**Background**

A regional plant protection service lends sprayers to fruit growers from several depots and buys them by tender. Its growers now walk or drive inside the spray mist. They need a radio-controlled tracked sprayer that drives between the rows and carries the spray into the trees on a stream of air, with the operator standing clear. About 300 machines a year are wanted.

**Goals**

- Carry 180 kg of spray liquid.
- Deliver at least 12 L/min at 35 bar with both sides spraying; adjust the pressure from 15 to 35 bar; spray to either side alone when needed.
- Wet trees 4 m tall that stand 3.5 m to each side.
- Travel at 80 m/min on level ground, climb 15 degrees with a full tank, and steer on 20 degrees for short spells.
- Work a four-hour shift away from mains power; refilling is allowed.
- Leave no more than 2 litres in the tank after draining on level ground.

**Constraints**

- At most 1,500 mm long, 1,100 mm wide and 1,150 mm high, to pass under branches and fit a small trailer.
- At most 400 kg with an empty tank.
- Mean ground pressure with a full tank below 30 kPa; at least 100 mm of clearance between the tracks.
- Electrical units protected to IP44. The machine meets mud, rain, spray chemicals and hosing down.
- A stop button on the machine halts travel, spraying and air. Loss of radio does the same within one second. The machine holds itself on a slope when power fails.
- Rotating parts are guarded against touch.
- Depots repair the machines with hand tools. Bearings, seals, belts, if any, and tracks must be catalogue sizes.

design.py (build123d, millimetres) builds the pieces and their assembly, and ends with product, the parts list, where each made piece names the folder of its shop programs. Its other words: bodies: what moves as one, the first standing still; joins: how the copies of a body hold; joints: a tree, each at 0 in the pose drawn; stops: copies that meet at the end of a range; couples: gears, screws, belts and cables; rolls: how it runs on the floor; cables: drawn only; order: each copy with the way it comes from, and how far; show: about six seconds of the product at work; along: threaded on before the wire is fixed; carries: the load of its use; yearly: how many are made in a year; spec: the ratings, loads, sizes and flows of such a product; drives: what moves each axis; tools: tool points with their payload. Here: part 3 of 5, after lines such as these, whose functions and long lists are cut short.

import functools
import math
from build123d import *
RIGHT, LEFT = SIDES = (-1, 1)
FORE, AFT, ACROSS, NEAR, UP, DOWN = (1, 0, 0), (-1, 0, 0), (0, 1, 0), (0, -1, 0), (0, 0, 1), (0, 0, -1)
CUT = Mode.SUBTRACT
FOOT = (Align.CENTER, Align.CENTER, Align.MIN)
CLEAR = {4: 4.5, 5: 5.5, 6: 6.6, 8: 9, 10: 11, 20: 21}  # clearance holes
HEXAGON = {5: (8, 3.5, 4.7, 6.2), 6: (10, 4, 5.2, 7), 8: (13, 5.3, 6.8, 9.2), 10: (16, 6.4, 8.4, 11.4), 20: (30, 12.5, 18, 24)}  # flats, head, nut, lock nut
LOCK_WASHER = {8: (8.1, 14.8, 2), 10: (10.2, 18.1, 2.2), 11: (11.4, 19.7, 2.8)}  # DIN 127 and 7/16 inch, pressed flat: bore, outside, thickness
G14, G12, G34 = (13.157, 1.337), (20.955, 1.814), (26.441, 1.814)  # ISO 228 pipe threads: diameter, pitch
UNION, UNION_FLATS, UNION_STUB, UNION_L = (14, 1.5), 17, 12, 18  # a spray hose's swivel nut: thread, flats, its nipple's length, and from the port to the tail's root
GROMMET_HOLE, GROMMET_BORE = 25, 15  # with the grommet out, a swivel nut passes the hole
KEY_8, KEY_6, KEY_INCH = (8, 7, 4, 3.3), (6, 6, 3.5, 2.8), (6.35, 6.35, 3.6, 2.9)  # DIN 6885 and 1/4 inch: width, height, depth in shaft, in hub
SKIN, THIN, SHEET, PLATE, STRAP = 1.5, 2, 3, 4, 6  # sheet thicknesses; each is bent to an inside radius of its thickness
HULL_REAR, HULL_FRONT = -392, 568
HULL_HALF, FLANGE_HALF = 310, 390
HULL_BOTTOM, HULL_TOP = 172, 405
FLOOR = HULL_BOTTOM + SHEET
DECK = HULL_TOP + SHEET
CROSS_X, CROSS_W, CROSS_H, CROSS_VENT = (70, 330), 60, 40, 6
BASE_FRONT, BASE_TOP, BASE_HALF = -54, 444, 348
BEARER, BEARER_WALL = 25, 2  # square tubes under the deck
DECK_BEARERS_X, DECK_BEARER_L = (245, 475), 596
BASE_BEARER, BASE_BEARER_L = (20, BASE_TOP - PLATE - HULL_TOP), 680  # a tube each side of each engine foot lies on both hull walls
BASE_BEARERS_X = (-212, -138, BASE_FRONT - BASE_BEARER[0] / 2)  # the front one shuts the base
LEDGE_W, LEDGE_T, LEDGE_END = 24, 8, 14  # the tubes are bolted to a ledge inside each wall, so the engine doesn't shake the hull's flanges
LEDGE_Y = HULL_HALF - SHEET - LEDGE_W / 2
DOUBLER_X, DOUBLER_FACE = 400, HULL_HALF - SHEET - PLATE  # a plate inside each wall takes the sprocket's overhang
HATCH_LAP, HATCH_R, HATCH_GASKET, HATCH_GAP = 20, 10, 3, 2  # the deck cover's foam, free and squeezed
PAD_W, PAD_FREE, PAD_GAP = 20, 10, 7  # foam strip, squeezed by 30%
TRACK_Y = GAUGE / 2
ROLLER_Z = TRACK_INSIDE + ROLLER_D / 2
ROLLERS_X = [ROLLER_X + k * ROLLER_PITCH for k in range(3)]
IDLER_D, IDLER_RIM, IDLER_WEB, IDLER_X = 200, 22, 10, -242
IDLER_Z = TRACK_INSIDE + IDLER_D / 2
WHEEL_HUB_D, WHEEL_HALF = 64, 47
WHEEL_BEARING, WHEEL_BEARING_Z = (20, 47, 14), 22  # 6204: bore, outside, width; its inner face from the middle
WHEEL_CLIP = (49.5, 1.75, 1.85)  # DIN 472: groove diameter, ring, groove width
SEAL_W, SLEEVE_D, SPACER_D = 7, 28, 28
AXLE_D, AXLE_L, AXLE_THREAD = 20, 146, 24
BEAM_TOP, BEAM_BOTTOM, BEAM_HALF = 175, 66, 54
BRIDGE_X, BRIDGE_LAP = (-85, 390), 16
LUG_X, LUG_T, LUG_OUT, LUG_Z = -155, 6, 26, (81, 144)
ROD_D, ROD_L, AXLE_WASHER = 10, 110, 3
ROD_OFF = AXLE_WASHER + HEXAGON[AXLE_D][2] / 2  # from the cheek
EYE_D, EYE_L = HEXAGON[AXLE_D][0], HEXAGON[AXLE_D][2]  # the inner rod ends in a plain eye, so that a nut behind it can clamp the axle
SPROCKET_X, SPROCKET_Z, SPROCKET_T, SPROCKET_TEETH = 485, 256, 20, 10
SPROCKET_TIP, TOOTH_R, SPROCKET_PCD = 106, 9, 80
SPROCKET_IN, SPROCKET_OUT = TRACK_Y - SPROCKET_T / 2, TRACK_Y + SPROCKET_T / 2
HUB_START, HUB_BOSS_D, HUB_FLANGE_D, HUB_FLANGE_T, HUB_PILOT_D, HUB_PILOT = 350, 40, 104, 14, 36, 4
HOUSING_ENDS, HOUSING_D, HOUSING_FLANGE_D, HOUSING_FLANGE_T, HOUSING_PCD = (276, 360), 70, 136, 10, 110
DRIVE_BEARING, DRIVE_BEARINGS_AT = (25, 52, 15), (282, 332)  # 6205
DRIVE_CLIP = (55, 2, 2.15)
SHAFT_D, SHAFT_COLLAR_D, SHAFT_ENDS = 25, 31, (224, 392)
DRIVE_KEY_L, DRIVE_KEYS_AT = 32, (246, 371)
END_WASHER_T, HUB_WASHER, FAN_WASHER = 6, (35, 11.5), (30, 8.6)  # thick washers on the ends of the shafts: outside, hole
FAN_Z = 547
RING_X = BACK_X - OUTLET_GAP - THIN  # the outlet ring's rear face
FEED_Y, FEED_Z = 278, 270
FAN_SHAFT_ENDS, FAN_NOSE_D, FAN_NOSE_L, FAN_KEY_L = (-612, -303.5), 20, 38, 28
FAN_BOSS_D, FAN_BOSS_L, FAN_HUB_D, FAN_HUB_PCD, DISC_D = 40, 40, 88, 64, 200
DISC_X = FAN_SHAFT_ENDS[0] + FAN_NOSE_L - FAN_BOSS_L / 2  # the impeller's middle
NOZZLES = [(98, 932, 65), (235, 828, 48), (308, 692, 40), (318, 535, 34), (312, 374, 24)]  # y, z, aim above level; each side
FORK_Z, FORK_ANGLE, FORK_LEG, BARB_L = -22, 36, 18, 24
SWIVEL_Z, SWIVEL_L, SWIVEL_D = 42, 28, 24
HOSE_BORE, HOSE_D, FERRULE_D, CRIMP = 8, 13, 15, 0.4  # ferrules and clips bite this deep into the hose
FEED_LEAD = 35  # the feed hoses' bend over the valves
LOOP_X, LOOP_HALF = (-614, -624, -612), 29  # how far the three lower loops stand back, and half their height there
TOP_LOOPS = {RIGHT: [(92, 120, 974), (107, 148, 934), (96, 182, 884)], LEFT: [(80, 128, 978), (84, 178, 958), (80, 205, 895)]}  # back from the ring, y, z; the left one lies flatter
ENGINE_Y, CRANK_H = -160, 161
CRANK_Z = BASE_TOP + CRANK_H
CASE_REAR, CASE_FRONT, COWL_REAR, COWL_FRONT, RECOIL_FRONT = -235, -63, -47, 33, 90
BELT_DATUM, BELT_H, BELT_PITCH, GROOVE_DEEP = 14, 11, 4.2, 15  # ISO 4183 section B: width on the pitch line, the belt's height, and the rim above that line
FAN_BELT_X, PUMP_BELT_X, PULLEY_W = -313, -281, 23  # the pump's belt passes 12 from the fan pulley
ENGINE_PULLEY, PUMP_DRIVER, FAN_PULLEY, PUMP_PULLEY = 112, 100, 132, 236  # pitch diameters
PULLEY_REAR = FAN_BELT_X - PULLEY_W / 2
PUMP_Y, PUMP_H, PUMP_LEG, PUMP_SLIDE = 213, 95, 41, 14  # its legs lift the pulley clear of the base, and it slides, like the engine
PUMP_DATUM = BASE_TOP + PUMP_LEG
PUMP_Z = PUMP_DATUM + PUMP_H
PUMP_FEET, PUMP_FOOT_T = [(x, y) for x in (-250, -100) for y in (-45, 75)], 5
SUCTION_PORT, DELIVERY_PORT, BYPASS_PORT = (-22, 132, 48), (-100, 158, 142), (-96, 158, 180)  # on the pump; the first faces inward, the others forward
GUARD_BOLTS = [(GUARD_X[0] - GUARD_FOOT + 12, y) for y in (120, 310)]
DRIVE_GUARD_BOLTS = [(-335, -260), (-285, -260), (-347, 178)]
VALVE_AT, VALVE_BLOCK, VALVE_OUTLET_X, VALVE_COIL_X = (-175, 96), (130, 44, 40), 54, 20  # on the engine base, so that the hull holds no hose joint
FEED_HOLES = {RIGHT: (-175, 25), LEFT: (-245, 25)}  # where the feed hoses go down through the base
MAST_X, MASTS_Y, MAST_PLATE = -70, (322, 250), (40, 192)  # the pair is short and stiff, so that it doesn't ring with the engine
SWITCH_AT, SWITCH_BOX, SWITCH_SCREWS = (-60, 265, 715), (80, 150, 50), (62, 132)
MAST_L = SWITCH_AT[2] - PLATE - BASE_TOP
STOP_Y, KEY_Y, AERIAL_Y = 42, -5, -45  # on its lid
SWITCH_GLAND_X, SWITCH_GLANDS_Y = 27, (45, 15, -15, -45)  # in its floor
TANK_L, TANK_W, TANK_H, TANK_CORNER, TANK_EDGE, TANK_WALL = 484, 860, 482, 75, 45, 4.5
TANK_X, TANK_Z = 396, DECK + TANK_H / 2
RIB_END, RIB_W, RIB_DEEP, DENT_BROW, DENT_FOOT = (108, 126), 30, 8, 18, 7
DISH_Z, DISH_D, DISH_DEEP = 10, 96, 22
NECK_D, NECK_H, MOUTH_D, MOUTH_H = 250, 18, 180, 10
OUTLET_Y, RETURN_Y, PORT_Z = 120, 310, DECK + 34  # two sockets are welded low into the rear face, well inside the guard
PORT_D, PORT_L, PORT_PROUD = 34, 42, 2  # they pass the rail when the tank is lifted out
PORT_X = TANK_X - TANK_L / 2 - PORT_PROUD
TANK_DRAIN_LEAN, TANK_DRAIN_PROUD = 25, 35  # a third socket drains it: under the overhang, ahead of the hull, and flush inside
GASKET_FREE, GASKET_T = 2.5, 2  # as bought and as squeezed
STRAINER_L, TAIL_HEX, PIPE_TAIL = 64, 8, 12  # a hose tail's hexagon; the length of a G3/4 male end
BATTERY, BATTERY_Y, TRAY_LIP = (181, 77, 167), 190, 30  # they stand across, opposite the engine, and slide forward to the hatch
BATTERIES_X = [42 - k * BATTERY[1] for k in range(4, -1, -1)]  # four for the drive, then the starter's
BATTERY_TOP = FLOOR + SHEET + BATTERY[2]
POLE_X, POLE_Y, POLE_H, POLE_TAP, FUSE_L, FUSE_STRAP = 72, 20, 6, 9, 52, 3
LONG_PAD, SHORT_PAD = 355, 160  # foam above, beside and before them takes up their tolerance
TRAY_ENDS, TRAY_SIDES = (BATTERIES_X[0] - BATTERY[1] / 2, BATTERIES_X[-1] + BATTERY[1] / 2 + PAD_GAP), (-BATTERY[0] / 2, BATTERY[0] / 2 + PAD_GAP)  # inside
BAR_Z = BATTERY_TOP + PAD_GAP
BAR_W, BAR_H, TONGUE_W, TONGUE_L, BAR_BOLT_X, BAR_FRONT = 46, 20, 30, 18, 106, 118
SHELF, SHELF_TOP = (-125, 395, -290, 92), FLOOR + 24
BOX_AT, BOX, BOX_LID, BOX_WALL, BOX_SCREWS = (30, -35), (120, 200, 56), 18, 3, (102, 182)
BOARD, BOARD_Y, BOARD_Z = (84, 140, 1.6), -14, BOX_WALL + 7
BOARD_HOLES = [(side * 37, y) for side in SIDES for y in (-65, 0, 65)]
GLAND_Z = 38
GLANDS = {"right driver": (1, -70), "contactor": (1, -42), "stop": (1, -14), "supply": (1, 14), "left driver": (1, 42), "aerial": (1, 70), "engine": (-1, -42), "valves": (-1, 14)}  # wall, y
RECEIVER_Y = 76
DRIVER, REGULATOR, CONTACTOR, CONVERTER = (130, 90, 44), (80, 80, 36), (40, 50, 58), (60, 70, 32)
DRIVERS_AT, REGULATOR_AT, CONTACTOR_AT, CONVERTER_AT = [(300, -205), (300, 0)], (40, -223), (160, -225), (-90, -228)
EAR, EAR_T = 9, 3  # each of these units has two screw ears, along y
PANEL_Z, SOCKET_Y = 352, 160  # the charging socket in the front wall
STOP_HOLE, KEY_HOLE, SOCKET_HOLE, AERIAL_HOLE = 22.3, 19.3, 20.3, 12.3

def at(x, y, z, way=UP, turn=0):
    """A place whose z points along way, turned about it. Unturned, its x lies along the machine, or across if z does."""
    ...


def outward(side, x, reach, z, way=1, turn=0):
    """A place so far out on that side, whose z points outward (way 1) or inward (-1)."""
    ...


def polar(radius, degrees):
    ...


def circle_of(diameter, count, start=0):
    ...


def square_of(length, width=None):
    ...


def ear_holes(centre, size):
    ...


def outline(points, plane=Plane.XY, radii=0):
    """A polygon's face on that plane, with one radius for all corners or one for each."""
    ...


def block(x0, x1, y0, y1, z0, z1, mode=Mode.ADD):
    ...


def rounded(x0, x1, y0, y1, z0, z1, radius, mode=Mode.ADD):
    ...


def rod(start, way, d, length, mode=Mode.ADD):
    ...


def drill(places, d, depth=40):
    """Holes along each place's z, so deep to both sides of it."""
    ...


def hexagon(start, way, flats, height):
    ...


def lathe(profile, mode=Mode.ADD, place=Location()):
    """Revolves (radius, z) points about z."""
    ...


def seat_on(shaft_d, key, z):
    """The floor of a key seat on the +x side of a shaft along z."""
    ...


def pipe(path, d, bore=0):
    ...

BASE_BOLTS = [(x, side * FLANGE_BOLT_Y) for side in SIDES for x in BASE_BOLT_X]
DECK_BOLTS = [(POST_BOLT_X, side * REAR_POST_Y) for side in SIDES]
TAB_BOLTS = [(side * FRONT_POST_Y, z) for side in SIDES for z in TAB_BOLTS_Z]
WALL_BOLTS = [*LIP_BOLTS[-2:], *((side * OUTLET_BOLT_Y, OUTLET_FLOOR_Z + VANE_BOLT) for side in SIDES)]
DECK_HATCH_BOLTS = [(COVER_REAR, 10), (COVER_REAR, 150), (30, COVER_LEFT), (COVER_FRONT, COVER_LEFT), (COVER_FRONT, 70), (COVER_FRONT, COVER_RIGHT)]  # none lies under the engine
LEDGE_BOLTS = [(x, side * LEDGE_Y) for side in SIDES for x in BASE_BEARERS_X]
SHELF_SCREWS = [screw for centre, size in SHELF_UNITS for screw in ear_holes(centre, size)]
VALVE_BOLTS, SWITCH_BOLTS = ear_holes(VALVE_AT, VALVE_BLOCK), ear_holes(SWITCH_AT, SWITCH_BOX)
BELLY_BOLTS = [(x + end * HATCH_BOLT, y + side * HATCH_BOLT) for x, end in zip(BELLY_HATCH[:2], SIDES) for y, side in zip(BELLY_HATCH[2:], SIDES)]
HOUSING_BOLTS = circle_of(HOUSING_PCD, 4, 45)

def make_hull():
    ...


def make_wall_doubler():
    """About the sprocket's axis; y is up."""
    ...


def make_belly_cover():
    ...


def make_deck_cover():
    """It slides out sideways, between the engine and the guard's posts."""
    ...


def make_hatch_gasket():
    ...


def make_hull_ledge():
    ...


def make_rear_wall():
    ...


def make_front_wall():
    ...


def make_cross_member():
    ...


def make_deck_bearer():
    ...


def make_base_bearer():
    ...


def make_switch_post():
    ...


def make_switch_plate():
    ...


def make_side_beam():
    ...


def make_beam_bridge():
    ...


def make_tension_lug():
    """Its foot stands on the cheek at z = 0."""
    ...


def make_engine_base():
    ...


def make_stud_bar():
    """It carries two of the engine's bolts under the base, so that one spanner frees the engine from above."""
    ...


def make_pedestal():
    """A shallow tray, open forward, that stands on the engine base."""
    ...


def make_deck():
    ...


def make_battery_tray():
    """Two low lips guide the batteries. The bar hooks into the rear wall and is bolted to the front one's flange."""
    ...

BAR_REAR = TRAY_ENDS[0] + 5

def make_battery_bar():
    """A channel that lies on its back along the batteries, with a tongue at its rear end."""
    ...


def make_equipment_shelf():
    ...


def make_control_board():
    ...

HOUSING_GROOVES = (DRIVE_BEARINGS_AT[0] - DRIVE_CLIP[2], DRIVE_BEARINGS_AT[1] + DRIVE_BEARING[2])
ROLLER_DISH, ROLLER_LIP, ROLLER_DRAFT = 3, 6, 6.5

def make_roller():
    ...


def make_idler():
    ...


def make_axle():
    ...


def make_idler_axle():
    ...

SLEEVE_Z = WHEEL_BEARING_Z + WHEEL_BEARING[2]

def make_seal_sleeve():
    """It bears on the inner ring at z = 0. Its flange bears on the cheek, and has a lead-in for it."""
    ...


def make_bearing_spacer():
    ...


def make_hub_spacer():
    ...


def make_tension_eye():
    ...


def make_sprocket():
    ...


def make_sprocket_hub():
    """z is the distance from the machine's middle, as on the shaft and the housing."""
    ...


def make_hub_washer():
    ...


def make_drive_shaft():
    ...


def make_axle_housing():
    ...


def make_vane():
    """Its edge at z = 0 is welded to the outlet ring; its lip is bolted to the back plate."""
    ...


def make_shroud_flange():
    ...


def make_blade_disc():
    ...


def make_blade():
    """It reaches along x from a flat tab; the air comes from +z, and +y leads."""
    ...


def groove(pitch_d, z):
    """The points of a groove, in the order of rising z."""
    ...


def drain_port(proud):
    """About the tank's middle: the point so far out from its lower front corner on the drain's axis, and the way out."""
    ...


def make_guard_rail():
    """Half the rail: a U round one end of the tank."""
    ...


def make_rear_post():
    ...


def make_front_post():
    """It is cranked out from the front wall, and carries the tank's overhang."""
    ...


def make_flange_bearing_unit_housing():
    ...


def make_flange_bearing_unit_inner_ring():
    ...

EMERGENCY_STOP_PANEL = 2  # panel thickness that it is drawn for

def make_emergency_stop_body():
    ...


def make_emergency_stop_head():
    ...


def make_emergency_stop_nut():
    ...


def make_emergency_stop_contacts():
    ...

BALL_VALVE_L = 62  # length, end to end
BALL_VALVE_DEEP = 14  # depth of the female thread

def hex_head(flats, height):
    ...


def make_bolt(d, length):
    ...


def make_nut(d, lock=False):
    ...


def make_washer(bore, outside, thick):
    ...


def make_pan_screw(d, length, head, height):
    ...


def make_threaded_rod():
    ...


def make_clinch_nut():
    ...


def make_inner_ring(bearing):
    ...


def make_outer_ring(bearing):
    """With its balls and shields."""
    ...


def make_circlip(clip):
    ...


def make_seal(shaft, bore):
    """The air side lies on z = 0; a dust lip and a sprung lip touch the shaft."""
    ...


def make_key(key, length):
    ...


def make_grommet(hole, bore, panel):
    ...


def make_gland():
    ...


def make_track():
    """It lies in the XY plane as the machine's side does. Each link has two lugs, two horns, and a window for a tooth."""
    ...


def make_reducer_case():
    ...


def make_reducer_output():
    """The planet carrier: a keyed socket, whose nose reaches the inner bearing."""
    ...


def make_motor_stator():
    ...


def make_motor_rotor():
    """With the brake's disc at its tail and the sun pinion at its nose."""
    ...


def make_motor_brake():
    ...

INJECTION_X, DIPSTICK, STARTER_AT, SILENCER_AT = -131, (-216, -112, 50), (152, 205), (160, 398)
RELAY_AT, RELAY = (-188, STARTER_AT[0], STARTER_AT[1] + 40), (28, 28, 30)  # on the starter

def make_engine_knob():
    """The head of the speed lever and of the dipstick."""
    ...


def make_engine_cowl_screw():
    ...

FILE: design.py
def make_engine_silencer():
    """On the far side."""
    with BuildPart() as silencer:
        lathe([(0, -238), (54, -238), (62, -230), (62, -24), (54, -16), (0, -16)], place=at(0, *SILENCER_AT, FORE))
        rod((-150, 68, SILENCER_AT[1]), (0, 1, 0), 38, 40)
        rod((-215, *SILENCER_AT), (-0.2, 1, 0.6), 30, 100)  # the tail pipe aims over the pump, and away from the switch box
        for turn in (20, 55, 90):  # holes of the heat shield
            y, z = polar(60, turn)
            for x in range(-165, -40, 40):
                rod((x, SILENCER_AT[0] + y, SILENCER_AT[1] + z), (0, y, z), 16, 5, CUT)
    return silencer.part


def make_engine_starter():
    """On the far side."""
    y, z = STARTER_AT
    with BuildPart() as starter:
        rod((CASE_FRONT - 6, y, z), AFT, 76, 135)
        rod((CASE_FRONT - 16, y, z + 56), AFT, 46, 90)
        block(RELAY_AT[0] - 10, RELAY_AT[0] + 10, y - 10, y + 10, z, RELAY_AT[2])  # the relay's seat
    return starter.part


# ---------------------------------------------------------------- pump: x is the machine's, the origin lies PUMP_LEG above the bottom of its feet, under its shaft

PUMP_ENDS, PUMP_HEAD_Y, PUMP_PLUNGERS = (-240, -110), (120, 174), (-213, -175, -137)
PUMP_FITTINGS, STUB_L = [(-180, 28, G12), (-234, 28, G14), (-124, 62, G12)], 10  # x, height and thread of air chamber, gauge and regulator
SUCTION_BORE, SUCTION_D, BYPASS_BORE, BYPASS_D = 19, 25, 13, 18


def barb(start, way, d, through=0):
    """A hose tail, bored on into its body."""
    rod(start, way, d, BARB_L)
    rod(Vector(start) - Vector(way) * through, way, 0.65 * d, BARB_L + through, CUT)


def nipple(start, way, through):
    """The male end for a swivel nut, bored on into its body."""
    rod(start, way, UNION[0], UNION_STUB)
    rod(Vector(start) - Vector(way) * through, way, 7, UNION_STUB + through, CUT)


def make_hose_union():
    """Swivel nut and hose tail; z runs from the face of the port."""
    with BuildPart() as union:
        hexagon((0, 0, 2), UP, UNION_FLATS, UNION_L - 4)
        rod((0, 0, UNION_L - 2), UP, 11, 2)
        rod((0, 0, 0), UP, UNION[0], UNION_STUB, CUT)
        barb((0, 0, UNION_L), UP, HOSE_BORE, UNION_L)
    return union.part


def make_pump_case():
    x0, x1 = PUMP_ENDS
    with BuildPart() as case:
        block(x0, x1, -62, 55, 40, 150)
        fillet(case.edges(), 16)
        rod((x0 - 14, 0, PUMP_H), FORE, 68, x1 - x0 + 24)
        block(x0 + 6, x1 - 6, 50, 92, 68, 124)
        for x in (x0 + 6, x1 - 12):
            block(x, x + 6, 92, PUMP_HEAD_Y[0], 74, 118)
        for x in PUMP_PLUNGERS:
            rod((x, 92, PUMP_H), (0, 1, 0), 18, PUMP_HEAD_Y[0] - 92)
        rod(((x0 + x1) / 2, -10, 148), UP, 36, 14)  # oil filler
        hexagon(((x0 + x1) / 2, -60, 82), NEAR, 24, 9)  # sight glass
        for x, way in ((x0 + 18, -1), (x1 - 18, 1)):
            block(x, x + way * PUMP_FOOT_T, -50, 45, -PUMP_LEG, 50)
            block(x, x + way * 42, -70, 100, -PUMP_LEG, PUMP_FOOT_T - PUMP_LEG)
        with BuildSketch(Plane.XY.offset(-PUMP_LEG)):
            with Locations(*PUMP_FEET):
                SlotCenterToCenter(2 * PUMP_SLIDE, CLEAR[8], rotation=90)  # the pump slides to tighten its belt
        extrude(amount=PUMP_FOOT_T, mode=CUT)
        rod((x0 - 14, 0, PUMP_H), FORE, 24.2, 40, CUT)
    return case.part


def make_pump_head():
    """Brass head with its valve caps, suction and delivery galleries, and the regulator's body."""
    (x0, x1), (y0, y1) = PUMP_ENDS, PUMP_HEAD_Y
    elbow = (SUCTION_PORT[0], DELIVERY_PORT[1], SUCTION_PORT[2])
    with BuildPart() as head:
        block(x0, x1, y0, y1, 60, 130)
        fillet(head.edges().filter_by(Axis.X), 8)
        rod((elbow[0] + 18, *elbow[1:]), AFT, 36, elbow[0] + 18 - x0)
        rod(SUCTION_PORT, ACROSS, 34, elbow[1] - SUCTION_PORT[1])
        rod(DELIVERY_PORT, AFT, 30, DELIVERY_PORT[0] - x0 + 10)
        rod(BYPASS_PORT, AFT, 20, 28)
        for x in PUMP_PLUNGERS:
            hexagon((x, y1, PUMP_H), (0, 1, 0), 24, 9)
        for x, height, size in PUMP_FITTINGS:
            rod((x, *DELIVERY_PORT[1:]), UP, size[0] + 8, height)
            rod((x, DELIVERY_PORT[1], DELIVERY_PORT[2] + height), DOWN, size[0], STUB_L, CUT)
        rod(SUCTION_PORT, ACROSS, G34[0], BALL_VALVE_DEEP, CUT)
        rod(SUCTION_PORT, ACROSS, 16, elbow[1] - SUCTION_PORT[1], CUT)
        rod((elbow[0] + 10, *elbow[1:]), AFT, 18, elbow[0] - x0, CUT)
        nipple(DELIVERY_PORT, FORE, 140)
        barb(BYPASS_PORT, FORE, BYPASS_BORE, 28)
        for x in PUMP_PLUNGERS:
            rod((x, DELIVERY_PORT[1], SUCTION_PORT[2]), UP, 10, DELIVERY_PORT[2] - SUCTION_PORT[2], CUT)
        rod((PUMP_FITTINGS[2][0], *DELIVERY_PORT[1:]), UP, 8, BYPASS_PORT[2] - DELIVERY_PORT[2], CUT)
    return head.part


def make_pump_air_chamber():
    with BuildPart() as chamber:
        revolve(outline([(0, 0), (34, 0), (34, 100), (0, 100)], Plane.XZ, [0, 16, 24, 0]), Axis.Z)
        rod((0, 0, 0), DOWN, G12[0], STUB_L - 2)
    return chamber.part


def make_pump_gauge():
    with BuildPart() as gauge:
        rod((0, 0, 0), DOWN, G14[0], STUB_L - 2)
        hexagon((0, 0, 0), UP, 14, 20)
        rod((0, -12, 36), (0, 1, 0), 38, 24)
        rod((0, 10, 36), (0, 1, 0), 33, 2, CUT)
    return gauge.part


def make_pump_knob():
    with BuildPart() as knob:
        rod((0, 0, 2 - STUB_L), UP, G12[0], STUB_L + 28)
        hexagon((0, 0, 30), UP, 34, 18)
    return knob.part


def make_pump_pulley():
    """With the pump's shaft; z is the machine's x."""
    rim, z0, z1 = PUMP_PULLEY / 2 + BELT_PITCH, PUMP_BELT_X - PULLEY_W / 2, PUMP_BELT_X + PULLEY_W / 2
    with BuildPart() as pulley:
        lathe([(rim - 21, z0), (rim, z0), *groove(PUMP_PULLEY, PUMP_BELT_X), (rim, z1), (rim - 21, z1)])
        rod((0, 0, z0), UP, 48, 36)
        rod((0, 0, z0), UP, 24, PUMP_ENDS[0] + 25.9 - z0)
        with Locations(*[at(*polar(rim / 2 - 2, turn), PUMP_BELT_X, turn=turn) for turn in (90, 210, 330)]):
            Box(rim - 26, 24, 10)
    return pulley.part


# ---------------------------------------------------------------- nozzles: z runs through the outlet ring from its rear face

FORK_LEGS = {leg: Vector(DOWN).rotate(Axis.Y, -leg * FORK_ANGLE) for leg in SIDES}
STEM_END, SPINDLE_START = 21, 13


def make_nozzle_stem(legs):
    with BuildPart() as stem:
        hexagon((0, 0, 0), DOWN, 17, 6)
        rod((0, 0, 0), UP, G14[0], STEM_END)
        rod((0, 0, FORK_Z), UP, 11, -FORK_Z)
        with Locations((0, 0, FORK_Z)):
            Sphere(6.5)
        for leg in legs:
            rod((0, 0, FORK_Z), FORK_LEGS[leg], 10.5, FORK_LEG)
        for leg in legs:
            barb(Vector(0, 0, FORK_Z) + FORK_LEGS[leg] * FORK_LEG, FORK_LEGS[leg], HOSE_BORE, FORK_LEG)
        rod((0, 0, FORK_Z - 1.5), UP, 6, 60, CUT)
    return stem.part


def make_pipe_nut(thread, flats, height):
    with BuildPart() as nut:
        hex_head(flats, height)
        drill([(0, 0)], thread[0])
    return nut.part


def make_nozzle_spindle():
    start, end = SWIVEL_Z - SWIVEL_L / 2, SWIVEL_Z + SWIVEL_L / 2
    with BuildPart() as spindle:
        hexagon((0, 0, start), DOWN, 17, 6)
        lathe([(0, SPINDLE_START), (8, SPINDLE_START), (8, start), (5.5, start), (5.5, end), (8, end), (7, end + 3), (0, end + 3)])
        rod((0, 0, SPINDLE_START), UP, G14[0], STEM_END - SPINDLE_START, CUT)
        rod((0, 0, SPINDLE_START), UP, 6, SWIVEL_Z + 3 - SPINDLE_START, CUT)
        drill([at(0, 0, SWIVEL_Z, FORE)], 4)
    return spindle.part


def make_nozzle_body():
    """It swivels on the spindle's O-rings; its outlet points along x."""
    with BuildPart() as body:
        Cylinder(SWIVEL_D / 2, SWIVEL_L - 0.1)
        chamfer(body.edges().filter_by(GeomType.CIRCLE), 1.5)
        rod((0, 0, 0), FORE, 20, 17)
        drill([(0, 0)], 11.06)
        drill([(0, 0)], 16, 3)
        rod((0, 0, 0), FORE, 5, 17, CUT)
    return body.part


def make_nozzle_tip():
    """Its knurled cap sets the cone, and screws shut."""
    with BuildPart() as tip:
        hexagon((0, 0, 17), UP, 14, 6)
        lathe([(0, 23), (5, 23), (5, 29), (6.5, 29), (6.5, 37), (4, 43), (0, 43)])
        lathe([(0, 17), (2.5, 17), (2.5, 39), (0.6, 41), (0.6, 43), (0, 43)], CUT)
    return tip.part


def make_ferrule(hose_d, outside):
    bore = hose_d / 2 - CRIMP
    with BuildPart() as ferrule:
        lathe([(bore, 1), (outside / 2, 1), (outside / 2, BARB_L - 1), (bore, BARB_L - 1)])
    return ferrule.part


def stem_place(side, k):
    """The fork's legs point to the stations above and below; the top one's single leg points up."""
    y, z, aim = NOZZLES[k]
    above, below = NOZZLES[k - 1][:2] if k else (y + 10, z + 100), (NOZZLES + [(FEED_Y + 20, FEED_Z)])[k + 1][:2] if k else (y, z)
    return at(RING_X, side * y, z, FORE, math.degrees(math.atan2(above[1] - below[1], side * (above[0] - below[0]))))


def aim_place(side, k):
    y, z, aim = NOZZLES[k]
    return at(RING_X + SWIVEL_Z, side * y, z, FORE, aim if side == LEFT else 180 - aim)


def leg_port(side, k, leg):
    """The root of a hose tail and its direction: leg 1 is the upper."""
    place = stem_place(side, k)
    fork, root = ((place * Pos(Vector(0, 0, FORK_Z) + FORK_LEGS[leg] * length)).position for length in (0, FORK_LEG))
    return root, (root - fork).normalized()


def hose_line(start, through, end, leads=(16, 16)):
    """From one tail to another, each given as its root and direction. It lies straight on both, and rounds each corner widely."""
    (a, out), (b, back) = ((Vector(p), Vector(way).normalized()) for p, way in (start, end))
    points = [a, a + out * (BARB_L + leads[0]), *map(Vector, through), b + back * (BARB_L + leads[1]), b]
    room = [leads[0], *((q - p).length / 2 - 0.2 for p, q in zip(points[1:-2], points[2:-1])), leads[1]]
    edges, last = [], a
    for k, corner in enumerate(points[1:-1]):
        before, after, reach = (corner - points[k]).normalized(), (points[k + 2] - corner).normalized(), min(room[k:k + 2])
        edges += [Edge.make_line(last, corner - before * reach), Edge.make_tangent_arc(corner - before * reach, before, last := corner + after * reach)]
    return Wire([*edges, Edge.make_line(last, b)])


def make_hose(line, d=HOSE_D, bore=HOSE_BORE):
    with BuildPart() as hose:
        pipe(line, d, bore)
    return hose.part


def loop_ports(side, k):
    return leg_port(side, k, 1 if k == 0 else -1), leg_port(side, k + 1, 1)


def make_hose_loop(side, k):
    """From station k to the next one down."""
    start, end = loop_ports(side, k)
    if k == 0:
        through = [(RING_X - back, side * y, z) for back, y, z in TOP_LOOPS[side]]
    else:
        middle, up = (start[0] + end[0]) / 2, (start[0] - end[0]).normalized() * LOOP_HALF
        through = [(LOOP_X[k - 1], middle.Y + way * up.Y + side * 6, middle.Z + way * up.Z + 8) for way in (1, -1)]
    return make_hose(hose_line(start, through, end))


def on_pump(point):
    return point[0], PUMP_Y + point[1], PUMP_DATUM + point[2]


def beyond(port, length):
    """The tail's root on a fitting of that length."""
    point, way = port
    return tuple(Vector(point) + Vector(way) * length), way


VALVE_OUTLETS = {side: ((VALVE_AT[0] - side * VALVE_OUTLET_X, VALVE_AT[1], BASE_TOP + VALVE_BLOCK[2]), UP) for side in SIDES}
VALVE_INLET = ((VALVE_AT[0] + VALVE_BLOCK[0] / 2, VALVE_AT[1], BASE_TOP + VALVE_BLOCK[2] / 2), FORE)
UNIONS = [*VALVE_OUTLETS.values(), (on_pump(DELIVERY_PORT), FORE), VALVE_INLET]
PUMP_INLET = (on_pump(SUCTION_PORT), NEAR)
COCK_AT = beyond(PUMP_INLET, STRAINER_L + BALL_VALVE_L / 2)[0]
COCK_INLET = beyond(PUMP_INLET, STRAINER_L + BALL_VALVE_L)
OUTLET, RETURN = (((PORT_X, y, PORT_Z), AFT) for y in (OUTLET_Y, RETURN_Y))
TANK_DRAIN = (Vector(TANK_X, 0, TANK_Z) + drain_port(TANK_DRAIN_PROUD)[0], drain_port(0)[1])
TANK_PORTS = (OUTLET, RETURN, TANK_DRAIN)
SUCTION_ENDS = (beyond(OUTLET, GASKET_T + TAIL_HEX), beyond(COCK_INLET, TAIL_HEX))
BYPASS_ENDS = ((on_pump(BYPASS_PORT), FORE), beyond(RETURN, GASKET_T + TAIL_HEX))
PRESSURE_ENDS = tuple(beyond(port, UNION_L) for port in UNIONS[2:])


def feed_ends(side):
    return beyond(VALVE_OUTLETS[side], UNION_L), leg_port(side, len(NOZZLES) - 1, -1)


def make_feed_hose(side):
    """In one length from its valve down through the base, out through the rear wall, across the outlet and up to the lowest nozzle."""
    (start, end), hole, lane = feed_ends(side), FEED_HOLES[side], HULL_REAR + 50
    inside = [(*hole, FEED_Z + 50), (lane + 30, -FEED_Y, FEED_Z)] if side == RIGHT else [(*hole, FEED_Z), (lane, hole[1], FEED_Z), (lane, FEED_Y, FEED_Z)]
    through = [(*hole, start[0][2] + BARB_L + FEED_LEAD), *inside, (RING_X - 62, side * FEED_Y, FEED_Z), (RING_X - 84, side * 298, FEED_Z + 46)]
    return make_hose(hose_line(start, through, end, (FEED_LEAD, 16)))


def make_suction_hose():
    return make_hose(hose_line(SUCTION_ENDS[0], [], SUCTION_ENDS[1], (55, 55)), SUCTION_D, SUCTION_BORE)


def make_bypass_hose():
    return make_hose(hose_line(BYPASS_ENDS[0], [], BYPASS_ENDS[1], (80, 80)), BYPASS_D, BYPASS_BORE)


def make_pressure_hose():
    start, end = PRESSURE_ENDS
    return make_hose(hose_line(start, [(BASE_FRONT + 12, end[0][1], start[0][2])], end, (35, 35)))


# ---------------------------------------------------------------- tank fittings

def make_tank_socket():
    """Its mouth lies on z = 0, and it reaches down into the tank."""
    r, bore, thread = PORT_D / 2, SUCTION_BORE / 2, G34[0] / 2
    with BuildPart() as socket:
        lathe([(thread, 0), (r, 0), (r, 1 - PORT_L), (r - 1, -PORT_L), (bore, -PORT_L), (bore, -BALL_VALVE_DEEP), (thread, -BALL_VALVE_DEEP)])
    return socket.part


def make_hose_tail(bore):
    """G3/4 male; its collar seats on z = 0."""
    with BuildPart() as tail:
        rod((0, 0, 0), DOWN, G34[0], PIPE_TAIL)
        rod((0, 0, 0), UP, PORT_D, 2)
        hexagon((0, 0, 2), UP, 27, TAIL_HEX - 2)
        barb((0, 0, TAIL_HEX), UP, bore, TAIL_HEX + PIPE_TAIL)
    return tail.part


PLUG_COLLAR, PLUG_WING = 4, (6, 14)

def make_drain_plug():
    """G3/4 male, turned by hand at its wing; its collar seats on z = 0."""
    thickness, height = PLUG_WING
    with BuildPart() as plug:
        rod((0, 0, 0), DOWN, G34[0], PIPE_TAIL)
        rod((0, 0, 0), UP, PORT_D, PLUG_COLLAR)
        with BuildSketch(Plane.XY.offset(PLUG_COLLAR)):
            SlotOverall(PORT_D - 2, thickness)
        extrude(amount=height)
    return plug.part


def make_strainer():
    """It lies along x from the origin, with a G3/4 male end each way."""
    with BuildPart() as strainer:
        rod((-PIPE_TAIL, 0, 0), FORE, G34[0], STRAINER_L + 2 * PIPE_TAIL)
        rod((0, 0, 0), FORE, 32, STRAINER_L)
        lathe([(0, 20), (22, 20), (24, 18), (24, -18), (22, -18), (20, -66), (14, -72), (0, -72)], place=at(STRAINER_L / 2, 0, 0))
        rod((-PIPE_TAIL, 0, 0), FORE, 16, STRAINER_L + 2 * PIPE_TAIL, CUT)
        rod((STRAINER_L / 2, 0, 12), DOWN, 34, 76, CUT)
    return strainer.part


LID_THREAD, LID_RING_D, LID_FLANGE_D, LID_FLANGE, LID_COLLAR = (192, 4), 204, 228, 4, 26


def make_lid_ring():
    bore, rim = LID_THREAD[0] / 2, LID_FLANGE_D / 2
    with BuildPart() as ring:
        lathe([(bore, 0), (rim, 0), (rim, LID_FLANGE), (LID_RING_D / 2, LID_FLANGE), (LID_RING_D / 2, LID_COLLAR), (bore, LID_COLLAR)])
    return ring.part


LID_PLUG = 12


def make_lid():
    """Its rim seats on the ring at z = 0."""
    r, rim = LID_THREAD[0] / 2, LID_RING_D / 2 + 2
    with BuildPart() as lid:
        lathe([(0, -LID_PLUG), (r, -LID_PLUG), (r, 0), (rim, 0), (rim, 2), (rim - 2, 4), (0, 4)])
        for turn in (0, 90):
            with Locations(at(0, 0, 9, turn=turn)):
                Box(170, 8, 10)
        rod((0, 0, 4), UP, 40, 14)
        drill([(0, 0)], 3)  # breather
    return lid.part


def make_basket():
    """Its rim lies on the tank's mouth."""
    r = MOUTH_D / 2
    with BuildPart() as basket:
        lathe([(r - 4, 2), (r + 4, 2), (r + 4, 0), (r - 2, 0), (r - 16, -150), (0, -150), (0, -148), (r - 18, -148)])
        with Locations(*[at(0, 0, -90, turn=turn) for turn in range(0, 180, 20)]):
            Box(MOUTH_D, 3, 100, mode=CUT)
    return basket.part


def make_tank_handle():
    """The lug's foot is welded to the tank on z = 0, and y is up."""
    with BuildPart() as handle:
        with BuildSketch(Plane.XY.offset(5)):
            with Locations((0, -16)):
                SlotOverall(100, 44)
                SlotOverall(80, 24, mode=CUT)
        extrude(amount=10)
        fillet(handle.edges().filter_by(lambda e: abs(e.center().Z - 10) > 4), 4)
        extrude(outline([(-12, 0), (DISH_D / 2 - 0.5, 0), (DISH_D / 2 + DISH_DEEP - 2.5, DISH_DEEP - 2), (-12, DISH_DEEP - 2)], Plane.YZ, [0, DENT_FOOT, 0, 0]), 5, both=True)
    return handle.part


# ---------------------------------------------------------------- electrics and spray valves

def make_battery():
    with BuildPart() as battery:
        Box(*BATTERY, align=FOOT)
        fillet(battery.edges(), 3)
        for side in SIDES:
            rod((POLE_X, side * POLE_Y, BATTERY[2]), UP, 12, POLE_H)
            rod((POLE_X, side * POLE_Y, BATTERY[2] + POLE_H), DOWN, 5, POLE_TAP, CUT)
    return battery.part


def make_pad(length):
    """It sticks on z = 0."""
    with BuildPart() as pad:
        Box(length, PAD_W, PAD_FREE, align=FOOT)
    return pad.part


def make_pole_unit():
    """A fuse or a shunt. Its strap is bolted on a battery's pole at the origin; the cable leaves from the stud at its end."""
    with BuildPart() as fuse:
        rounded(-8, FUSE_L - 10, -8, 8, 0, FUSE_STRAP, [6, 0, 0, 6])
        rounded(18, FUSE_L - 10, -10, 10, 0, 20, 3)
        rod((FUSE_L, 0, 10), AFT, 6, 10)
        drill([(0, 0)], CLEAR[5])
    return fuse.part


def ears(size):
    block(-EAR, EAR, -size[1] / 2 - 2 * EAR, size[1] / 2 + 2 * EAR, 0, EAR_T)
    drill(ear_holes((0, 0), size), CLEAR[6])


def make_cased_unit(size, fins=0):
    with BuildPart() as unit:
        Box(*size, align=FOOT)
        fillet(unit.edges().filter_by(Axis.Z), 3)
        ears(size)
        if fins:
            with Locations((0, 0, size[2])):
                with GridLocations(0, size[1] / (fins + 1), 1, fins):
                    Box(size[0], 5, 16, mode=CUT)
        else:
            for side in SIDES:  # terminal studs
                rod((0, side * size[1] / 4, size[2]), UP, 8, 10)
    return unit.part


def box_shell(size, height, room, screws, post):
    """Half of an enclosure: its room reaches between two heights, and four posts take the lid's screws."""
    with BuildSketch() as plan:
        RectangleRounded(*size[:2], 6)
    extrude(plan.sketch, height)
    block(BOX_WALL - size[0] / 2, size[0] / 2 - BOX_WALL, BOX_WALL - size[1] / 2, size[1] / 2 - BOX_WALL, *room, CUT)
    for x, y in square_of(*screws):
        rod((x, y, 0), UP, 14, post)


def box_base(size, screws):
    box_shell(size, size[2], (BOX_WALL, size[2]), screws, size[2])
    ears(size)
    drill([(x, y, size[2]) for x, y in square_of(*screws)], 4, 14)


def make_box_lid(size, screws, holes=()):
    with BuildPart() as lid:
        box_shell(size, BOX_LID, (0, BOX_LID - BOX_WALL), screws, BOX_LID - 1)
        fillet(lid.edges().group_by(Axis.Z)[-1], 2)
        drill(square_of(*screws), CLEAR[4])
        for y, d in holes:
            drill([(0, y)], d)
    return lid.part


def make_control_box():
    with BuildPart() as box:
        box_base(BOX, BOX_SCREWS)
        for x, y in BOARD_HOLES:
            rod((x, BOARD_Y + y, 0), UP, 7, BOARD_Z)
            rod((x, BOARD_Y + y, BOARD_Z), DOWN, 3, 7, CUT)
        drill([at(wall * BOX[0] / 2, y, GLAND_Z, FORE) for wall, y in GLANDS.values()], 12, BOX_WALL)
    return box.part


def make_switch_box():
    with BuildPart() as box:
        box_base(SWITCH_BOX, SWITCH_SCREWS)
        drill([(SWITCH_GLAND_X, y) for y in SWITCH_GLANDS_Y], 12, BOX_WALL)
    return box.part


def make_receiver():
    with BuildPart() as receiver:
        Box(46, 24, 14, align=FOOT)
        fillet(receiver.edges().filter_by(Axis.Z), 2)
    return receiver.part


SENSOR_X, SENSOR_L, COIL_H = -35, 40, 48


def make_valve_block():
    """Two solenoid valves and a pressure sensor on one brass gallery."""
    length, width, height = VALVE_BLOCK
    with BuildPart() as valves:
        Box(*VALVE_BLOCK, align=FOOT)
        ears(VALVE_BLOCK)
        hexagon((SENSOR_X, -width / 2, height / 2), NEAR, 22, SENSOR_L)
        for side in SIDES:
            rod((side * VALVE_COIL_X, 0, height), UP, 36, COIL_H)
            hexagon((side * VALVE_COIL_X, 0, height + COIL_H), UP, 14, 6)
            nipple((side * VALVE_OUTLET_X, 0, height), UP, height / 2)
        nipple((length / 2, 0, height / 2), FORE, length - 6)
    return valves.part


def make_panel_part(profile):
    """What stands before the panel has z above 0."""
    with BuildPart() as part:
        lathe(profile)
    return part.part


KEY_SWITCH = [(0, -38), (9, -38), (9, -14), (9.5, -14), (9.5, 0), (12.5, 0), (11, 5), (0, 5)]
SOCKET = [(0, -22), (9, -22), (9, -14), (10, -14), (10, 0), (13, 0), (13, 9), (11, 11), (0, 11)]
AERIAL = [(0, -14), (6, -14), (6, 0), (11, 0), (11, 10), (6, 22), (4, 212), (2.5, 215), (0, 215)]  # its tip is level with the fan's top
PANEL_THREADS = {"Key switch": (19, 1), "Charging socket": (20, 1), "Aerial": (12, 1)}


# ---------------------------------------------------------------- places

BOTH = (1, -1)
WHEELS = [at(x, side * TRACK_Y, z, (0, side, 0)) for x, z in [*((x, ROLLER_Z) for x in ROLLERS_X), (IDLER_X, IDLER_Z)] for side in SIDES]  # six rollers, two idlers
WHEEL_ENDS = [wheel * Rot(90 - 90 * end, 0, 0) for wheel in WHEELS for end in BOTH]  # z points out of that end
CHEEKS = [(side, TRACK_Y + way * BEAM_HALF, way) for side in SIDES for way in BOTH]
ROD_START = IDLER_X + HEXAGON[AXLE_D][0] / 2
RODS_Y = [side * (reach + way * ROD_OFF) for side, reach, way in CHEEKS]
DRIVES = [outward(side, SPROCKET_X, 0, SPROCKET_Z) for side in SIDES]
ENGINE, PUMP, TANK = Pos(0, ENGINE_Y, BASE_TOP), Pos(0, PUMP_Y, PUMP_DATUM), Pos(TANK_X, 0, TANK_Z)
CRANK, FAN, PUMP_SHAFT = at(0, ENGINE_Y, CRANK_Z, FORE), at(0, 0, FAN_Z, FORE), at(0, PUMP_Y, PUMP_Z, FORE)
ON_PUMP_HEAD = [PUMP * Pos(x, DELIVERY_PORT[1], DELIVERY_PORT[2] + height) for x, height, size in PUMP_FITTINGS]
IMPELLER = at(DISC_X, 0, FAN_Z, AFT)
FAN_ENDS = [(DISC_X - FAN_BOSS_L / 2, -1), (PULLEY_REAR + PULLEY_W, 1)]
UNITS = [at(HULL_REAR + PLATE, 0, FAN_Z, FORE), at(RING_X + THIN, 0, FAN_Z, AFT)]
STATIONS = [(side, k) for side in SIDES for k in range(len(NOZZLES))]
FERRULES = [port for side in SIDES for k in range(4) for port in loop_ports(side, k)] + [port for side in SIDES for port in feed_ends(side)] + list(PRESSURE_ENDS)
MOUTH = TANK * Pos(0, 0, TANK_H / 2 + NECK_H)
SWITCH = Pos(*SWITCH_AT)
STOP_AT, KEY_AT, AERIAL_AT = (SWITCH * Pos(0, y, SWITCH_BOX[2] + BOX_LID) for y in (STOP_Y, KEY_Y, AERIAL_Y))
UNDER_LID = at(0, 0, -BOX_WALL, DOWN)
CONTROL = Pos(*BOX_AT, SHELF_TOP)
BATTERY_PLACES = [at(x, BATTERY_Y, FLOOR + SHEET, turn=-90) for x in BATTERIES_X]
FUSED_POLES = [place * Pos(POLE_X, POLE_Y, BATTERY[2] + POLE_H) for place in BATTERY_PLACES[-2:]]  # the plus of each rail
SENSED_POLE = BATTERY_PLACES[0] * Pos(POLE_X, -POLE_Y, BATTERY[2] + POLE_H)  # the pack's minus
IDLER_OUT, IDLER_IN = WHEEL_ENDS[12::2], WHEEL_ENDS[13::2]
CLINCHED = {"Rear wall": [at(HULL_REAR + SHEET, y, z, FORE) for y, z in WALL_BOLTS], "Front wall": [at(HULL_FRONT - SHEET, y, z, AFT) for y, z in TAB_BOLTS],
            "Hull": [at(x, y, FLOOR) for x, y in BELLY_BOLTS], "Deck": [at(x, y, HULL_TOP, DOWN) for x, y in DECK_HATCH_BOLTS],
            "Equipment shelf": [at(x, y, SHELF_TOP - THIN, DOWN) for x, y in SHELF_SCREWS], "Battery tray": [at(BAR_BOLT_X, BATTERY_Y, BAR_Z - SHEET, DOWN)],
            "Engine base": [at(x, y, BASE_TOP - PLATE, DOWN) for x, y in VALVE_BOLTS + GUARD_BOLTS + DRIVE_GUARD_BOLTS], "Switch plate": [at(x, y, SWITCH_AT[2] - PLATE, DOWN) for x, y in SWITCH_BOLTS]}
HOUSING_SEATS = [place * Pos(x, y, HULL_HALF + HOUSING_FLANGE_T) for place in DRIVES for x, y in HOUSING_BOLTS]  # where lock washers lie
SPROCKET_SEATS = [place * Pos(x, y, SPROCKET_OUT) for place in DRIVES for x, y in circle_of(SPROCKET_PCD, 4)]
HUB_SEATS = [place * Pos(0, 0, SPROCKET_IN + HUB_PILOT + END_WASHER_T) for place in DRIVES]
SHAFT_SEATS = [FAN * at(0, 0, z + way * END_WASHER_T, (0, 0, way)) for z, way in FAN_ENDS]
CRANK_SEAT = CRANK * at(0, 0, PULLEY_REAR - END_WASHER_T, DOWN)
OVER = {d: Pos(0, 0, size[2]) for d, size in LOCK_WASHER.items()}


def on_port(port):
    return Location(Plane(port[0], z_dir=port[1]))


if __name__ == "__main__":
    beam, member, lug, vane, flange, disc, blade = make_side_beam(), make_cross_member(), make_tension_lug(), make_vane(), make_shroud_flange(), make_blade_disc(), make_blade()
    bridge, roller, idler, axle, sleeve, spacer = make_beam_bridge(), make_roller(), make_idler(), make_axle(), make_seal_sleeve(), make_bearing_spacer()
    sprocket, hub, shaft, housing, hub_spacer, track = make_sprocket(), make_sprocket_hub(), make_drive_shaft(), make_axle_housing(), make_hub_spacer(), make_track()
    wheel_outer, wheel_clip, wheel_seal = make_outer_ring(WHEEL_BEARING), make_circlip(WHEEL_CLIP), make_seal(SLEEVE_D, WHEEL_BEARING[1])
    drive_outer, drive_clip, drive_seal = make_outer_ring(DRIVE_BEARING), make_circlip(DRIVE_CLIP), make_seal(HUB_BOSS_D, DRIVE_BEARING[1])
    reducer, carrier, stator, rotor, brake = make_reducer_case(), make_reducer_output(), make_motor_stator(), make_motor_rotor(), make_motor_brake()
    drive_key, fan_key, stud, clinch, gland = make_key(KEY_8, DRIVE_KEY_L), make_key(KEY_6, FAN_KEY_L), make_threaded_rod(), make_clinch_nut(), make_gland()
    unit, unit_ring, rail, rear_post, front_post, handle, knob = make_flange_bearing_unit_housing(), make_flange_bearing_unit_inner_ring(), make_guard_rail(), make_rear_post(), make_front_post(), make_tank_handle(), make_engine_knob()
    fork, elbow, stem_nut, spindle, swivel, tip = make_nozzle_stem(BOTH), make_nozzle_stem([1]), make_pipe_nut(G14, 17, 6), make_nozzle_spindle(), make_nozzle_body(), make_nozzle_tip()
    ferrule, suction_clip, bypass_clip = make_ferrule(HOSE_D, FERRULE_D), make_ferrule(SUCTION_D, SUCTION_D + 2), make_ferrule(BYPASS_D, BYPASS_D + 2)
    wall_grommet, ring_grommet = make_grommet(GROMMET_HOLE, GROMMET_BORE, SHEET), make_grommet(GROMMET_HOLE, GROMMET_BORE, THIN)
    battery, driver = make_battery(), make_cased_unit(DRIVER, 7)
    board_screw, lid_screw, fuse = make_pan_screw(3, 6, 5.6, 2.4), make_pan_screw(4, 25, 8, 3.1), make_pole_unit()
    doubler, deck_bearer, base_bearer, stud_bar, idler_axle, eye = make_wall_doubler(), make_deck_bearer(), make_base_bearer(), make_stud_bar(), make_idler_axle(), make_tension_eye()
    ledge, cowl_screw, union, tank_socket, suction_tail = make_hull_ledge(), make_engine_cowl_screw(), make_hose_union(), make_tank_socket(), make_hose_tail(SUCTION_BORE)
    base_grommet = make_grommet(GROMMET_HOLE, GROMMET_BORE, PLATE)
    assembly = Compound(children=[
        Pos() * make_hull(),  # Hull-1
        Pos() * make_rear_wall(),  # Rear wall-1
        Pos() * make_front_wall(),  # Front wall-1
        *[Pos(x, 0, HULL_BOTTOM - CROSS_H / 2) * member for x in CROSS_X],  # Cross member
        *[Pos(0, side * TRACK_Y, 0) * beam for side in SIDES],  # Side beam
        *[Pos(0, (side - 1) / 2 * (HULL_HALF + TRACK_Y - BEAM_HALF + BRIDGE_LAP), 0) * bridge for side in SIDES],  # Beam bridge
        *[Location(Plane((LUG_X, side * reach, IDLER_Z), (-side * way, 0, 0), (0, side * way, 0))) * lug for side, reach, way in CHEEKS],  # Tension lug
        *[at(SPROCKET_X, side * (DOUBLER_FACE + PLATE / 2) + PLATE / 2, SPROCKET_Z, NEAR) * doubler for side in SIDES],  # Wall doubler
        *[Pos(0, side * LEDGE_Y, HULL_TOP - LEDGE_T) * ledge for side in SIDES],  # Hull ledge
        Pos(0, BATTERY_Y, 0) * make_battery_tray(),  # Battery tray-1
        Pos() * make_equipment_shelf(),  # Equipment shelf-1
        *[place * clinch for places in CLINCHED.values() for place in places],  # Clinch nut
        Pos(0, 0, HULL_BOTTOM - THIN) * make_belly_cover(),  # Belly cover-1
        *[at(x, y, HULL_BOTTOM - THIN, DOWN) * make_bolt(6, 12) for x, y in BELLY_BOLTS],  # Belly bolt

        *[place * roller for place in WHEELS[:6]],  # Roller
        *[place * idler for place in WHEELS[6:]],  # Idler
        *[place * axle for place in WHEELS[:6]],  # Axle
        *[place * Pos(0, 0, -EYE_L / 2) * idler_axle for place in WHEELS[6:]],  # Idler axle
        *[place * spacer for place in WHEELS],  # Bearing spacer
        *[end * Pos(0, 0, WHEEL_BEARING_Z - WHEEL_CLIP[1]) * wheel_clip for end in WHEEL_ENDS],  # Wheel circlip
        *[end * Pos(0, 0, WHEEL_BEARING_Z) * wheel_outer for end in WHEEL_ENDS],  # Wheel bearing outer ring
        *[end * Pos(0, 0, WHEEL_BEARING_Z) * make_inner_ring(WHEEL_BEARING) for end in WHEEL_ENDS],  # Wheel bearing inner ring
        *[end * Pos(0, 0, SLEEVE_Z) * sleeve for end in WHEEL_ENDS],  # Seal sleeve
        *[end * at(0, 0, WHEEL_HALF - ROLLER_DISH, DOWN) * wheel_seal for end in WHEEL_ENDS],  # Wheel seal
        *[end * at(0, 0, BEAM_HALF, turn=30) * make_nut(AXLE_D) for end in WHEEL_ENDS[:12]],  # Axle nut
        *[end * Pos(0, 0, BEAM_HALF) * make_washer(21, 37, AXLE_WASHER) for end in WHEEL_ENDS[12:]],  # Axle washer
        *[end * at(0, 0, BEAM_HALF + AXLE_WASHER, turn=30) * make_nut(AXLE_D) for end in IDLER_OUT],  # Tension nut
        *[end * Pos(0, 0, BEAM_HALF + AXLE_WASHER) * eye for end in IDLER_IN],  # Tension eye
        *[end * at(0, 0, BEAM_HALF + AXLE_WASHER + EYE_L, turn=30) * make_nut(AXLE_D) for end in IDLER_IN],  # Idler nut
        *[at(ROD_START, y, IDLER_Z, AFT) * stud for y in RODS_Y],  # Tension rod
        *[at(ROD_START, y, IDLER_Z, FORE, 30) * make_nut(ROD_D) for y in RODS_Y[::2]],  # Rod nut
        *[at(LUG_X + way * LUG_T / 2, y, IDLER_Z, (way, 0, 0), 30) * make_nut(ROD_D) for way in (-1, 1) for y in RODS_Y],  # Adjusting nut
        *[at(0, side * TRACK_Y, 0, NEAR) * track for side in SIDES],  # Track

        *[place * reducer for place in DRIVES],  # Reducer case
        *[place * carrier for place in DRIVES],  # Reducer output
        *[place * stator for place in DRIVES],  # Motor stator
        *[place * rotor for place in DRIVES],  # Motor rotor
        *[place * brake for place in DRIVES],  # Motor brake
        *[place * housing for place in DRIVES],  # Axle housing
        *[seat * make_washer(*LOCK_WASHER[10]) for seat in HOUSING_SEATS],  # Housing lock washer
        *[seat * OVER[10] * make_bolt(10, 35) for seat in HOUSING_SEATS],  # Housing bolt
        *[place * shaft for place in DRIVES],  # Drive shaft
        *[place * seat_on(SHAFT_D, KEY_8, z) * drive_key for place in DRIVES for z in DRIVE_KEYS_AT],  # Drive key
        *[place * Pos(0, 0, z) * drive_outer for place in DRIVES for z in DRIVE_BEARINGS_AT],  # Drive bearing outer ring
        *[place * Pos(0, 0, z) * make_inner_ring(DRIVE_BEARING) for place in DRIVES for z in DRIVE_BEARINGS_AT],  # Drive bearing inner ring
        *[place * Pos(0, 0, z) * drive_clip for place in DRIVES for z in (DRIVE_BEARINGS_AT[0] - DRIVE_CLIP[1], HOUSING_GROOVES[1])],  # Drive circlip
        *[place * at(0, 0, HOUSING_ENDS[1], DOWN) * drive_seal for place in DRIVES],  # Drive seal
        *[place * Pos(0, 0, HOUSING_GROOVES[1]) * hub_spacer for place in DRIVES],  # Hub spacer
        *[place * hub for place in DRIVES],  # Sprocket hub
        *[place * Pos(0, 0, SPROCKET_IN + HUB_PILOT) * make_hub_washer() for place in DRIVES],  # Hub washer
        *[seat * make_washer(*LOCK_WASHER[10]) for seat in HUB_SEATS],  # Hub lock washer
        *[seat * OVER[10] * make_bolt(10, 25) for seat in HUB_SEATS],  # Hub bolt
        *[place * Pos(0, 0, SPROCKET_IN) * sprocket for place in DRIVES],  # Sprocket
        *[seat * make_washer(*LOCK_WASHER[10]) for seat in SPROCKET_SEATS],  # Sprocket lock washer
        *[seat * OVER[10] * make_bolt(10, 35) for seat in SPROCKET_SEATS],  # Sprocket bolt

        *[place * battery for place in BATTERY_PLACES],  # Battery
        Pos(0, BATTERY_Y, BAR_Z) * make_battery_bar(),  # Battery bar-1
        at(BAR_REAR + LONG_PAD / 2, BATTERY_Y, BAR_Z, DOWN) * make_pad(LONG_PAD),  # Long pad-1
        at(BATTERIES_X[2], BATTERY_Y + TRAY_SIDES[1], FLOOR + TRAY_LIP - PAD_W / 2, NEAR) * make_pad(LONG_PAD),  # Long pad-2
        at(TRAY_ENDS[1], BATTERY_Y, BATTERY_TOP - BATTERY[2] / 2, AFT) * make_pad(SHORT_PAD),  # Short pad-1
        at(BAR_BOLT_X, BATTERY_Y, BAR_Z + THIN) * make_bolt(6, 12),  # Bar bolt-1
        FUSED_POLES[0] * fuse,  # Main fuse-1
        FUSED_POLES[1] * fuse,  # Control fuse-1
        SENSED_POLE * fuse,  # Battery sensor-1
        *[place * Pos(0, 0, FUSE_STRAP) * make_bolt(5, 10) for place in (*FUSED_POLES, SENSED_POLE)],  # Terminal bolt
        CONTROL * make_control_box(),  # Control box-1
        CONTROL * Pos(0, 0, BOX[2]) * make_box_lid(BOX, BOX_SCREWS),  # Control box lid-1
        *[CONTROL * Pos(x, y, BOX[2] + BOX_LID) * lid_screw for x, y in square_of(*BOX_SCREWS)],  # Box screw
        CONTROL * Pos(0, BOARD_Y, BOARD_Z) * make_control_board(),  # Control board-1
        *[CONTROL * Pos(x, BOARD_Y + y, BOARD_Z + BOARD[2]) * board_screw for x, y in BOARD_HOLES],  # Board screw
        CONTROL * Pos(0, RECEIVER_Y, BOX_WALL) * make_receiver(),  # Radio receiver-1
        *[CONTROL * at(wall * BOX[0] / 2, y, GLAND_Z, (wall, 0, 0)) * gland for wall, y in GLANDS.values()],  # Cable gland
        *[at(x, y, SHELF_TOP) * driver for x, y in DRIVERS_AT],  # Motor driver
        at(*REGULATOR_AT, SHELF_TOP) * make_cased_unit(REGULATOR, 6),  # Charge regulator-1
        at(*CONTACTOR_AT, SHELF_TOP) * make_cased_unit(CONTACTOR),  # Contactor-1
        at(*CONVERTER_AT, SHELF_TOP) * make_cased_unit(CONVERTER, 5),  # Converter-1
        *[at(x, y, SHELF_TOP + EAR_T) * make_bolt(6, 12) for x, y in SHELF_SCREWS],  # Shelf screw
        at(HULL_FRONT, SOCKET_Y, PANEL_Z, FORE) * make_panel_part(SOCKET),  # Charging socket-1
        at(HULL_FRONT - SHEET, SOCKET_Y, PANEL_Z, AFT) * make_pipe_nut(PANEL_THREADS["Charging socket"], 24, 4),  # Charging socket nut-1

        *[at(MAST_X, y, BASE_TOP + MAST_L / 2, NEAR) * make_switch_post() for y in MASTS_Y],  # Switch post
        Pos(0, 0, SWITCH_AT[2] - PLATE) * make_switch_plate(),  # Switch plate-1
        SWITCH * make_switch_box(),  # Switch box-1
        *[at(x, y, SWITCH_AT[2] + EAR_T) * make_bolt(6, 12) for x, y in SWITCH_BOLTS],  # Switch box bolt
        *[SWITCH * at(SWITCH_GLAND_X, y, 0, DOWN) * gland for y in SWITCH_GLANDS_Y],  # Cable gland
        SWITCH * Pos(0, 0, SWITCH_BOX[2]) * make_box_lid(SWITCH_BOX, SWITCH_SCREWS, [(STOP_Y, STOP_HOLE), (KEY_Y, KEY_HOLE), (AERIAL_Y, AERIAL_HOLE)]),  # Switch box lid-1
        *[SWITCH * Pos(x, y, SWITCH_BOX[2] + BOX_LID) * lid_screw for x, y in square_of(*SWITCH_SCREWS)],  # Box screw
        STOP_AT * make_emergency_stop_body(),  # Stop button-1
        STOP_AT * make_emergency_stop_head(),  # Stop button head-1
        STOP_AT * Pos(0, 0, EMERGENCY_STOP_PANEL - BOX_WALL) * make_emergency_stop_nut(),  # Stop button nut-1
        STOP_AT * make_emergency_stop_contacts(),  # Stop button contacts-1
        KEY_AT * make_panel_part(KEY_SWITCH),  # Key switch-1
        KEY_AT * UNDER_LID * make_pipe_nut(PANEL_THREADS["Key switch"], 24, 4),  # Key switch nut-1
        AERIAL_AT * make_panel_part(AERIAL),  # Aerial-1
        AERIAL_AT * UNDER_LID * make_pipe_nut(PANEL_THREADS["Aerial"], 17, 4),  # Aerial nut-1
        at(*VALVE_AT, BASE_TOP) * make_valve_block(),  # Spray valve block-1
        *[at(x, y, BASE_TOP + EAR_T) * make_bolt(6, 12) for x, y in VALVE_BOLTS],  # Valve bolt

        Pos() * make_engine_base(),  # Engine base-1
        Pos() * make_pedestal(),  # Pedestal-1
        *[Pos(x, 0, HULL_TOP + BASE_BEARER[1] / 2) * base_bearer for x in BASE_BEARERS_X],  # Base bearer
        *[at(x, y, BASE_TOP) * make_washer(*LOCK_WASHER[8]) for x, y in LEDGE_BOLTS],  # Ledge lock washer
        *[at(x, y, BASE_TOP) * OVER[8] * make_bolt(8, 50) for x, y in LEDGE_BOLTS],  # Ledge bolt
        at(BASE_FRONT, 0, HULL_TOP + PAD_W / 2, FORE) * make_pad(2 * BASE_HALF),  # Deck seal-1
        Pos() * make_deck(),  # Deck-1
        *[Pos(x, 0, HULL_TOP - BEARER / 2) * deck_bearer for x in DECK_BEARERS_X],  # Deck bearer
        Pos(0, 0, DECK) * make_hatch_gasket(),  # Hatch gasket-1
        Pos(0, 0, DECK + HATCH_GAP) * make_deck_cover(),  # Deck cover-1
        *[at(x, y, DECK + HATCH_GAP + THIN) * make_bolt(6, 12) for x, y in DECK_HATCH_BOLTS],  # Cover bolt
        *[at(x, y, HULL_TOP - SHEET, DOWN) * make_bolt(8, 30) for x, y in BASE_BOLTS + DECK_BOLTS],  # Flange bolt
        *[at(x, y, HULL_TOP + PLATE) * make_nut(8, True) for x, y in BASE_BOLTS],  # Flange nut
